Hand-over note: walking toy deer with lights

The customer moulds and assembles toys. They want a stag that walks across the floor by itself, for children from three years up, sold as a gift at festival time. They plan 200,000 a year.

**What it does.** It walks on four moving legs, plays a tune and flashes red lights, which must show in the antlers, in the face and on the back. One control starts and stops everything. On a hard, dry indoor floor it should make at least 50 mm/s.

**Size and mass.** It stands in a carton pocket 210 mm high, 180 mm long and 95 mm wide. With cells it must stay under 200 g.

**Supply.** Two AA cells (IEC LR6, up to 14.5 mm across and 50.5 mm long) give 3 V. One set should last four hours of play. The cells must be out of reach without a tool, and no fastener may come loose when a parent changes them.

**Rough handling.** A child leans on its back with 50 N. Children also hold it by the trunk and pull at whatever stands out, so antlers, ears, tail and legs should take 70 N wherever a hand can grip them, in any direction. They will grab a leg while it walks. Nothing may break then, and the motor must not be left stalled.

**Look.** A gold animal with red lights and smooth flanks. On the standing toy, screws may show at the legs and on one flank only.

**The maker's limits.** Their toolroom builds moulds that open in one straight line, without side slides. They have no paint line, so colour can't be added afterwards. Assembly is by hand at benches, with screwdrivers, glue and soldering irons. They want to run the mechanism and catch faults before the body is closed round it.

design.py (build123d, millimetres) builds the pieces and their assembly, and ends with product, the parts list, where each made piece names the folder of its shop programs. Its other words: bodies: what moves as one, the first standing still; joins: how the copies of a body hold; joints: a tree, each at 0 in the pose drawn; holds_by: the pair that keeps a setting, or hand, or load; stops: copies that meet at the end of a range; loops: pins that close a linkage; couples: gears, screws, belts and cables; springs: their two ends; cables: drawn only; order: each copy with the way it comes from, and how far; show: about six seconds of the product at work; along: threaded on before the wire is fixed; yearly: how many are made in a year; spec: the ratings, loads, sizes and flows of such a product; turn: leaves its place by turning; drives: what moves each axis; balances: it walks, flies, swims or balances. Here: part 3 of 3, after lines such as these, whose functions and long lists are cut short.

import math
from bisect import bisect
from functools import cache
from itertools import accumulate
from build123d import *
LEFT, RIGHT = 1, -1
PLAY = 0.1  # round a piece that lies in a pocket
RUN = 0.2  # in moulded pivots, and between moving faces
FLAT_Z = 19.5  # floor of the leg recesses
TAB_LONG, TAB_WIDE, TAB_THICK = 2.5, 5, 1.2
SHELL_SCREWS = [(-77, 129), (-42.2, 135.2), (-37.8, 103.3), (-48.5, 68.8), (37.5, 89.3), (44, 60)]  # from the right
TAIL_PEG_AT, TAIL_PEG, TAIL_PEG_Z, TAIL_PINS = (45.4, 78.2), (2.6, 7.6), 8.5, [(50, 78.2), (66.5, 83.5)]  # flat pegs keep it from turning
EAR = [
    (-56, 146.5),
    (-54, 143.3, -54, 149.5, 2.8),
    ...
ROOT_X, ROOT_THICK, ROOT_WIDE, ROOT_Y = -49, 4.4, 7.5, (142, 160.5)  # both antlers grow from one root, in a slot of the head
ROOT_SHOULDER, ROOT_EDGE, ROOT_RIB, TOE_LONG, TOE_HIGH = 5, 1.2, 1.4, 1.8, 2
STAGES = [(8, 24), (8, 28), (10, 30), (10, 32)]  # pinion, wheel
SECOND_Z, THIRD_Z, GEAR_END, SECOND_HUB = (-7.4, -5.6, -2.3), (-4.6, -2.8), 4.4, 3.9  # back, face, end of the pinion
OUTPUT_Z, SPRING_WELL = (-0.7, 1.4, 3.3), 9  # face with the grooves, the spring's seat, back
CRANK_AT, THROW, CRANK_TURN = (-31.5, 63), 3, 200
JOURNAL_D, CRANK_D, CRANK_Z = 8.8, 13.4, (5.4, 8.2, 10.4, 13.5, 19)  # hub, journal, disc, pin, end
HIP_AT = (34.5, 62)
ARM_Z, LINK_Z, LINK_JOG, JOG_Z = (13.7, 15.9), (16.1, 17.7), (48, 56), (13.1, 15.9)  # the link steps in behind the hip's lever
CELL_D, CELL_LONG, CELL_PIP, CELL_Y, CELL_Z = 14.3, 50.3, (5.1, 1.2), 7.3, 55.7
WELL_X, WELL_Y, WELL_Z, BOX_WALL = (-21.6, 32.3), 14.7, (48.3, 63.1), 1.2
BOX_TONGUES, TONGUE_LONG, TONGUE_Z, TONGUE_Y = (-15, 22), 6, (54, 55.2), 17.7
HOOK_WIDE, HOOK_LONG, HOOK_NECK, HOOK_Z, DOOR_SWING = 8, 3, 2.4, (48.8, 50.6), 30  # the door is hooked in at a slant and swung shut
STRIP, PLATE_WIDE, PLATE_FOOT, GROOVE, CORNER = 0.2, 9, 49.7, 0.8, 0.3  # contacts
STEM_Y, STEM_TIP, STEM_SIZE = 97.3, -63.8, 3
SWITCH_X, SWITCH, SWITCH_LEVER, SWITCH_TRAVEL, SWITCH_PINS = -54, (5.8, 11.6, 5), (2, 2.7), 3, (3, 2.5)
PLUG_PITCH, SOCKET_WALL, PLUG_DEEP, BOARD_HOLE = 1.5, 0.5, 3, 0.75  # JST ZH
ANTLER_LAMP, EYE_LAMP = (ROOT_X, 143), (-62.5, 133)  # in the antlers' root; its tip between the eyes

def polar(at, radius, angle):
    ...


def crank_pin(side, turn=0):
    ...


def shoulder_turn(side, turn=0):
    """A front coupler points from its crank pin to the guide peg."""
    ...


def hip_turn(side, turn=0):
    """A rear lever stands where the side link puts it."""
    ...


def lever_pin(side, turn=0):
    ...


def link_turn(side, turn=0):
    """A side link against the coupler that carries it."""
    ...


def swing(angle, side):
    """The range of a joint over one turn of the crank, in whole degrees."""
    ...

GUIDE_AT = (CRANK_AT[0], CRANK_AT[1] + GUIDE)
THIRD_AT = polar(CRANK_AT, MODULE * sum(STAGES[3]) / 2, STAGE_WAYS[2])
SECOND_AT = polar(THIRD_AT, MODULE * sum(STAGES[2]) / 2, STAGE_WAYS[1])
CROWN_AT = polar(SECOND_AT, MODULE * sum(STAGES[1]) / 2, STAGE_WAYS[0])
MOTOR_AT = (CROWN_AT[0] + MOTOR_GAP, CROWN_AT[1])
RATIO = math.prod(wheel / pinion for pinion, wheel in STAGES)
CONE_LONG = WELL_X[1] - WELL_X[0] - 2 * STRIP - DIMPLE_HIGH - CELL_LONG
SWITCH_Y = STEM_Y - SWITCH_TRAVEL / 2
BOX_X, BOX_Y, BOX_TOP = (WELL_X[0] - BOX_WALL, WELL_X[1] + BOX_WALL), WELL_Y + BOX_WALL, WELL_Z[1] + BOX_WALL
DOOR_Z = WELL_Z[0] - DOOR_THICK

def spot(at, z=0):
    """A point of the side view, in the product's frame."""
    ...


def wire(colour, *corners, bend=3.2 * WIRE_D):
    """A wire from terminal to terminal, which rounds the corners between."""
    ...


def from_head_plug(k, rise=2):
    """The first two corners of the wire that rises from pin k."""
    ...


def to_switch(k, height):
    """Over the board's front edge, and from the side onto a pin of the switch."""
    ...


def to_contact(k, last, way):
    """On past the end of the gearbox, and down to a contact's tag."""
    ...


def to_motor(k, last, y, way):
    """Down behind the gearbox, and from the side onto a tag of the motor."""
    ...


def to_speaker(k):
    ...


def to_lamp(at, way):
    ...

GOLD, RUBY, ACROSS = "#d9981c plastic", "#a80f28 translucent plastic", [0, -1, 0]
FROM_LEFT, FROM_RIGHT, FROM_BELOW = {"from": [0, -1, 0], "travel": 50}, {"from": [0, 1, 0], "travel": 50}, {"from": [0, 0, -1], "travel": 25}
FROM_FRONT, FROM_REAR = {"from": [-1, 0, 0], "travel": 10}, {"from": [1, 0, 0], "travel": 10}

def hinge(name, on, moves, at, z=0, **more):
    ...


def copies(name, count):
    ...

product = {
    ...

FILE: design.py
    "bodies": {
        "body": ["Left shell-1"],
        "rotor": ["Motor rotor-1", "Motor pinion-1"],
        "crown": ["Crown gear-1"],
        "second": ["Second gear-1"],
        "third": ["Third gear-1"],
        "crankshaft": ["Crankshaft-1", "Clutch hub-1", "Output gear-1", "Clutch spring-1", "Crank-1", "Crank-2"],  # as long as the clutch doesn't slip
        "front left": ["Shoulder coupler-1", "Front left leg-1", "Leg screw-1"],
        "rear left": ["Hip coupler-1", "Rear left leg-1", "Leg screw-2"],
        "front right": ["Shoulder coupler-2", "Front right leg-1", "Leg screw-3"],
        "rear right": ["Hip coupler-2", "Rear right leg-1", "Leg screw-4"],
        "left link": ["Side link-1"],
        "right link": ["Side link-2"],
        "stem": ["Switch stem-1", "Switch slider-1"],
    },
    "joins": [
        ["Motor pinion-1", "Motor rotor-1", "press"],  # over the shaft's knurl, which is drawn plain
        ["Left tail half-1", "Right tail half-1", "glue"],
        *[[copy, "Sound board-1", "solder"] for copy in ("Back lamp-1", "Head socket-1", "Chassis socket-1")],
        *[[f"{loom} plug-1", f"{loom} socket-1", "press"] for loom in ("Head", "Chassis")],
        *[[copy, "Left shell-1", "glue"] for copy in ("Speaker-1", "Eye lamp-1", "Antlers-1")],
        *[[copy, "Crankshaft-1", "press"] for copy in ("Clutch hub-1", "Crank-1", "Crank-2")],
        *[[f"{kind} contact-1", "Battery box-1", "press"] for kind in ("Plus", "Minus", "Bridge")],
        ["Antler lamp-1", "Antlers-1", "glue"],
        ["Cell spring-1", "Bridge contact-1", "solder"],
        ["Cell spring-2", "Minus contact-1", "solder"],
        *[[f"{hand} {part}-1", f"{hand} shell-1", "glue"] for hand in ("Left", "Right") for part in ("eye", "ear")],
    ],
    "springs": [
        {"copy": "Clutch spring-1", "from": ["crankshaft", spot(CRANK_AT, OUTPUT_Z[1])], "to": ["crankshaft", spot(CRANK_AT, CRANK_Z[1])]},
        *[{"copy": f"Cell spring-{k + 1}", **{end: ["body", [WELL_X[k] - way * (STRIP + along), way * CELL_Y, CELL_Z]] for end, along in (("from", 0), ("to", CONE_LONG))}} for k, way in enumerate((-1, 1))],
    ],

    "joints": [
        hinge("crank", "body", "crankshaft", CRANK_AT),
        hinge("third gear", "body", "third", THIRD_AT, THIRD_Z[1]),
        hinge("second gear", "body", "second", SECOND_AT),
        hinge("crown gear", "body", "crown", CROWN_AT),
        {"name": "motor", "type": "hinge", "on": "body", "moves": "rotor", "at": spot(MOTOR_AT), "axis": [1, 0, 0]},
        *[joint for hand, side in (("left", LEFT), ("right", RIGHT)) for joint in (
            hinge(f"{hand} shoulder", "crankshaft", f"front {hand}", crank_pin(side), side * ARM_Z[1]),  # the crank pin turns all round in it
            hinge(f"{hand} link", f"front {hand}", f"{hand} link", crank_pin(side), side * sum(LINK_Z) / 2, range=swing(link_turn, side)),
            hinge(f"{hand} hip", "body", f"rear {hand}", HIP_AT, side * FLAT_Z, range=swing(hip_turn, side)),
        )],
        {"name": "switch", "type": "slide", "on": "body", "moves": "stem", "at": spot((SWITCH_X, STEM_Y)), "axis": [0, 0, 1], "range": [-SWITCH_TRAVEL, 0], "holds_by": ["Switch-1", "Switch slider-1"]},
    ],
    "stops": [{"joint": "switch", "at": end, "between": ["Switch slider-1", "Switch-1"]} for end in (-SWITCH_TRAVEL, 0)],
    # Each shoulder swings 14.5 degrees either way and lifts 6; each hip swings 16.5 degrees either way, against the shoulder of its side.
    "loops": [loop for hand, side in (("left", LEFT), ("right", RIGHT)) for loop in (
        {"between": [f"front {hand}", "body"], "type": "slot", "at": spot(GUIDE_AT, side * sum(ARM_Z) / 2), "axis": ACROSS, "along": spot(polar((0, 0), 1, shoulder_turn(side) + 90))},
        {"between": [f"{hand} link", f"rear {hand}"], "at": spot(lever_pin(side), side * sum(LINK_Z) / 2), "axis": ACROSS},
    )],
    "couples": [
        {"follows": "third gear", "drive": "crank", "ratio": -STAGES[3][1] / STAGES[3][0], "between": ["Third gear-1", "Output gear-1"]},
        {"follows": "second gear", "drive": "third gear", "ratio": -STAGES[2][1] / STAGES[2][0], "between": ["Second gear-1", "Third gear-1"]},
        {"follows": "crown gear", "drive": "second gear", "ratio": -STAGES[1][1] / STAGES[1][0], "between": ["Crown gear-1", "Second gear-1"]},
        {"follows": "motor", "drive": "crown gear", "ratio": -STAGES[0][1] / STAGES[0][0], "between": ["Motor pinion-1", "Crown gear-1"]},
    ],
    # 0.5 mN m at the motor, through 100.8:1 at 60%; the clutch slips at 0.06 N m, under half of what the stalled motor would give.
    # Walking takes about 0.015 N m: the crank then makes 71 turns a minute at 3 V and 66 at 2.8 V, each two steps of 31.
    "drives": [{"joint": "crank", "by": ["Motor-1", "Motor rotor-1"], "rated": 0.03, "peak": 0.06, "speed": round(6200 * 6 / RATIO)}],
    "balances": True,
    # One rail: 3 V from two AA cells in series, 0.35 A walking, 0.55 A while the clutch slips, and 0.8 A for a moment at the start.
    # In its plus lead lie a resettable fuse against shorts, on the board, and the slide switch, which stops everything.
    # The chip runs the motor through a MOSFET and a shunt, and turns it off after 2 s above 0.4 A. It drives the speaker through a transistor,
    # the two lamps in the head through a second MOSFET, and the back lamp, which stands in the board, from a pin; each lamp has its resistor.
    # Two looms are soldered on the bench and end in keyed plugs: cells and motor on the chassis plug; switch, speaker and lamps on the head plug.
    "cables": [
        wire("red", *to_contact(1, 23.5, -1)),  # cells
        wire("black", *to_contact(2, 25, 1)),
        wire("blue", *to_motor(3, 23.5, 9, 1)),  # motor
        wire("orange", *to_motor(4, 22.5, 11, -1)),
        wire("red", *to_switch(1, SWITCH_Y)),  # switch: its middle pin, and the one that it closes when pushed down
        wire("orange", *to_switch(8, SWITCH_Y - SWITCH_PINS[0])),
        wire("green", *from_head_plug(2), (-47, -2.5, 105), (-56, 0.5, 112.5), *to_lamp(EYE_LAMP, -1)),  # eye lamp
        wire("white", *from_head_plug(3), (-47, -1, 105.5), (-55, 0.6, 113.6), *to_lamp(EYE_LAMP, 1)),
        wire("green", *from_head_plug(4), (-44.5, 0, 107), (-46, 2, 117), (-46, 2, 128), *to_lamp(ANTLER_LAMP, 1)),  # antler lamp
        wire("white", *from_head_plug(5), (-44.5, 1.4, 107), (-47, 3.4, 117), (-47, 3.4, 128), *to_lamp(ANTLER_LAMP, -1)),
        wire("yellow", *from_head_plug(6), (-46, 2.8, 105), *to_speaker(1)),  # speaker
        wire("yellow", *from_head_plug(7), (-46, 4.2, 104.5), *to_speaker(0)),
    ],
    "order": [
        # the chassis is built up in the right gearbox half, and runs on the bench before the shell goes over it
        {"put": ["Right gearbox half-1"]},
        {"group": "shaft", "steps": [{"put": ["Crankshaft-1"]}, {"put": ["Crank-2"], **FROM_RIGHT}]},
        {"put": ["@shaft"], **FROM_RIGHT},
        {"put": copies("Gear pin", 3), **FROM_LEFT},
        {"put": ["Second gear-1"], **FROM_LEFT},
        {"put": ["Third gear-1"], **FROM_LEFT},
        {"group": "motor", "steps": [{"put": ["Motor-1", "Motor rotor-1"]}, {"put": ["Motor pinion-1"], **FROM_FRONT}]},
        {"put": ["@motor"], **FROM_LEFT},
        {"put": ["Crown gear-1", "Clutch hub-1"], **FROM_LEFT},
        {"put": ["Output gear-1"], **FROM_LEFT},
        {"group": "battery box", "steps": [
            {"put": ["Battery box-1"]},
            {"group": "bridge", "steps": [{"put": ["Bridge contact-1"]}, {"put": ["Cell spring-1"], **FROM_REAR}]},
            {"group": "minus", "steps": [{"put": ["Minus contact-1"]}, {"put": ["Cell spring-2"], **FROM_FRONT}]},
            {"put": ["@bridge"], **FROM_BELOW},
            {"put": ["@minus"], **FROM_BELOW},
            {"put": ["Plus contact-1"], **FROM_BELOW},
        ]},
        {"put": ["@battery box"], "path": [[0, -TONGUE_LONG / 2 - RUN, 0], [0, 0, -25]]},
        {"put": ["Left gearbox half-1"], **FROM_LEFT},
        {"put": [*copies("Gearbox screw", 2), "Hip rod-1", "Clutch spring-1"], **FROM_LEFT},
        *[{"put": [f"{piece}-1"], **FROM_LEFT} for piece in ("Crank", "Shoulder coupler", "Side link", "Hip coupler")],
        {"group": "left shell", "steps": [{"put": ["Left shell-1"]}, {"put": ["Left eye-1"], **FROM_RIGHT}, {"put": ["Left ear-1"], **FROM_LEFT}]},
        {"put": ["@left shell"], **FROM_LEFT},
        # turned over, it takes the rest from the right
        {"group": "board", "steps": [{"put": ["Sound board-1"]}, {"put": ["Back lamp-1", "Head socket-1", "Chassis socket-1"], "from": [0, 0, 1], "travel": 10}]},
        {"put": ["@board"], **FROM_RIGHT},
        {"put": ["Chassis plug-1"], "path": [[PLUG_DEEP + 1, 0, 0], [0, 30, 0]]},
        {"put": ["Head plug-1"], "path": [[0, 0, PLUG_DEEP + RUN], [0, 30, 0]]},
        {"group": "switch", "steps": [{"put": ["Switch-1", "Switch slider-1"]}, {"put": ["Switch stem-1"], **FROM_FRONT}]},
        {"put": ["@switch"], **FROM_RIGHT},
        {"group": "antlers", "steps": [{"put": ["Antlers-1"]}, {"put": ["Antler lamp-1"], **FROM_FRONT}]},
        {"put": ["@antlers"], "path": [[0, ROOT_WIDE + TOE_LONG + 1, 0], [0, 0, 25]]},
        {"group": "tail", "steps": [{"put": ["Left tail half-1"]}, {"put": ["Right tail half-1"], **FROM_RIGHT}]},
        {"put": ["@tail"], **FROM_RIGHT},
        {"put": ["Speaker-1", "Eye lamp-1", "Forehead lens-1"], **FROM_RIGHT},
        {"put": ["Saddle lens-1"], "path": [[0, TAB_WIDE / 2 + 0.5, 0], [0, 0, 20]]},
        *[{"put": [f"{piece}-2"], **FROM_RIGHT} for piece in ("Shoulder coupler", "Side link", "Hip coupler")],
        {"group": "right shell", "steps": [{"put": ["Right shell-1"]}, {"put": ["Right eye-1"], **FROM_LEFT}, {"put": ["Right ear-1"], **FROM_RIGHT}]},
        {"put": ["@right shell"], **FROM_RIGHT},
        {"put": copies("Shell screw", len(SHELL_SCREWS)), **FROM_RIGHT},
        {"put": ["Front left leg-1", "Rear left leg-1"], **FROM_LEFT},
        {"put": ["Leg screw-1", "Leg screw-2"], **FROM_LEFT},
        {"put": ["Front right leg-1", "Rear right leg-1"], **FROM_RIGHT},
        {"put": ["Leg screw-3", "Leg screw-4"], **FROM_RIGHT},
        {"put": ["Cell-1"], **FROM_BELOW},
        {"put": ["Cell-2"], **FROM_BELOW},
        {"put": ["Battery door-1"], "turn": {"at": [BOX_X[0] + PLAY, 0, DOOR_Z], "axis": [0, 1, 0], "angle": DOOR_SWING}, "path": [spot(polar((0, 0), 4 * HOOK_LONG, -DOOR_SWING))]},
        {"put": ["Door screw-1"], **FROM_BELOW},  # it cuts its way through the door once, and then stays in it
    ],
    "show": [
        {"move": {"switch": -SWITCH_TRAVEL}, "seconds": 0.4},
        {"light": True, "seconds": 0.4},
        {"move": {"crank": 6 * 360}, "seconds": 5.5, "steady": True},
    ],
    "spec": {
        "grams": 181,  # with cells; an estimate
        "size": [None, None, 190],
        "volts": 3,
        "watts": 1,
        "run_hours": 4,
        "work": [{"drive": "crank", "by": "motor", "out": f"{hand} hip", "travel": 33, "newtons": 25, "rated": 30} for hand in ("left", "right")],
        "loads": [  # a child leans on its back, or holds the trunk in one hand and pulls at what stands out
            {"on": "Saddle lens-1", "newtons": 50, "way": [0, 0, -1]},
            {"on": "Left tail half-1", "newtons": 70, "way": [1, 0, 0], "at": spot(TAIL_PINS[1])},
            {"on": "Left ear-1", "newtons": 70, "way": [0.6, -0.8, 0], "at": spot(EAR[-1], 22)},
            {"on": "Antlers-1", "newtons": 70, "way": [0, 0, 1], "at": [-44, -17, 159]},  # gripped at the first tine; nearer its tip a beam bends until the pull runs along it
            {"on": "Front left leg-1", "newtons": 70, "way": [0, 0, -1]},
            {"on": "Rear left leg-1", "newtons": 70, "way": [0, 0, -1]},
        ],
    },
}
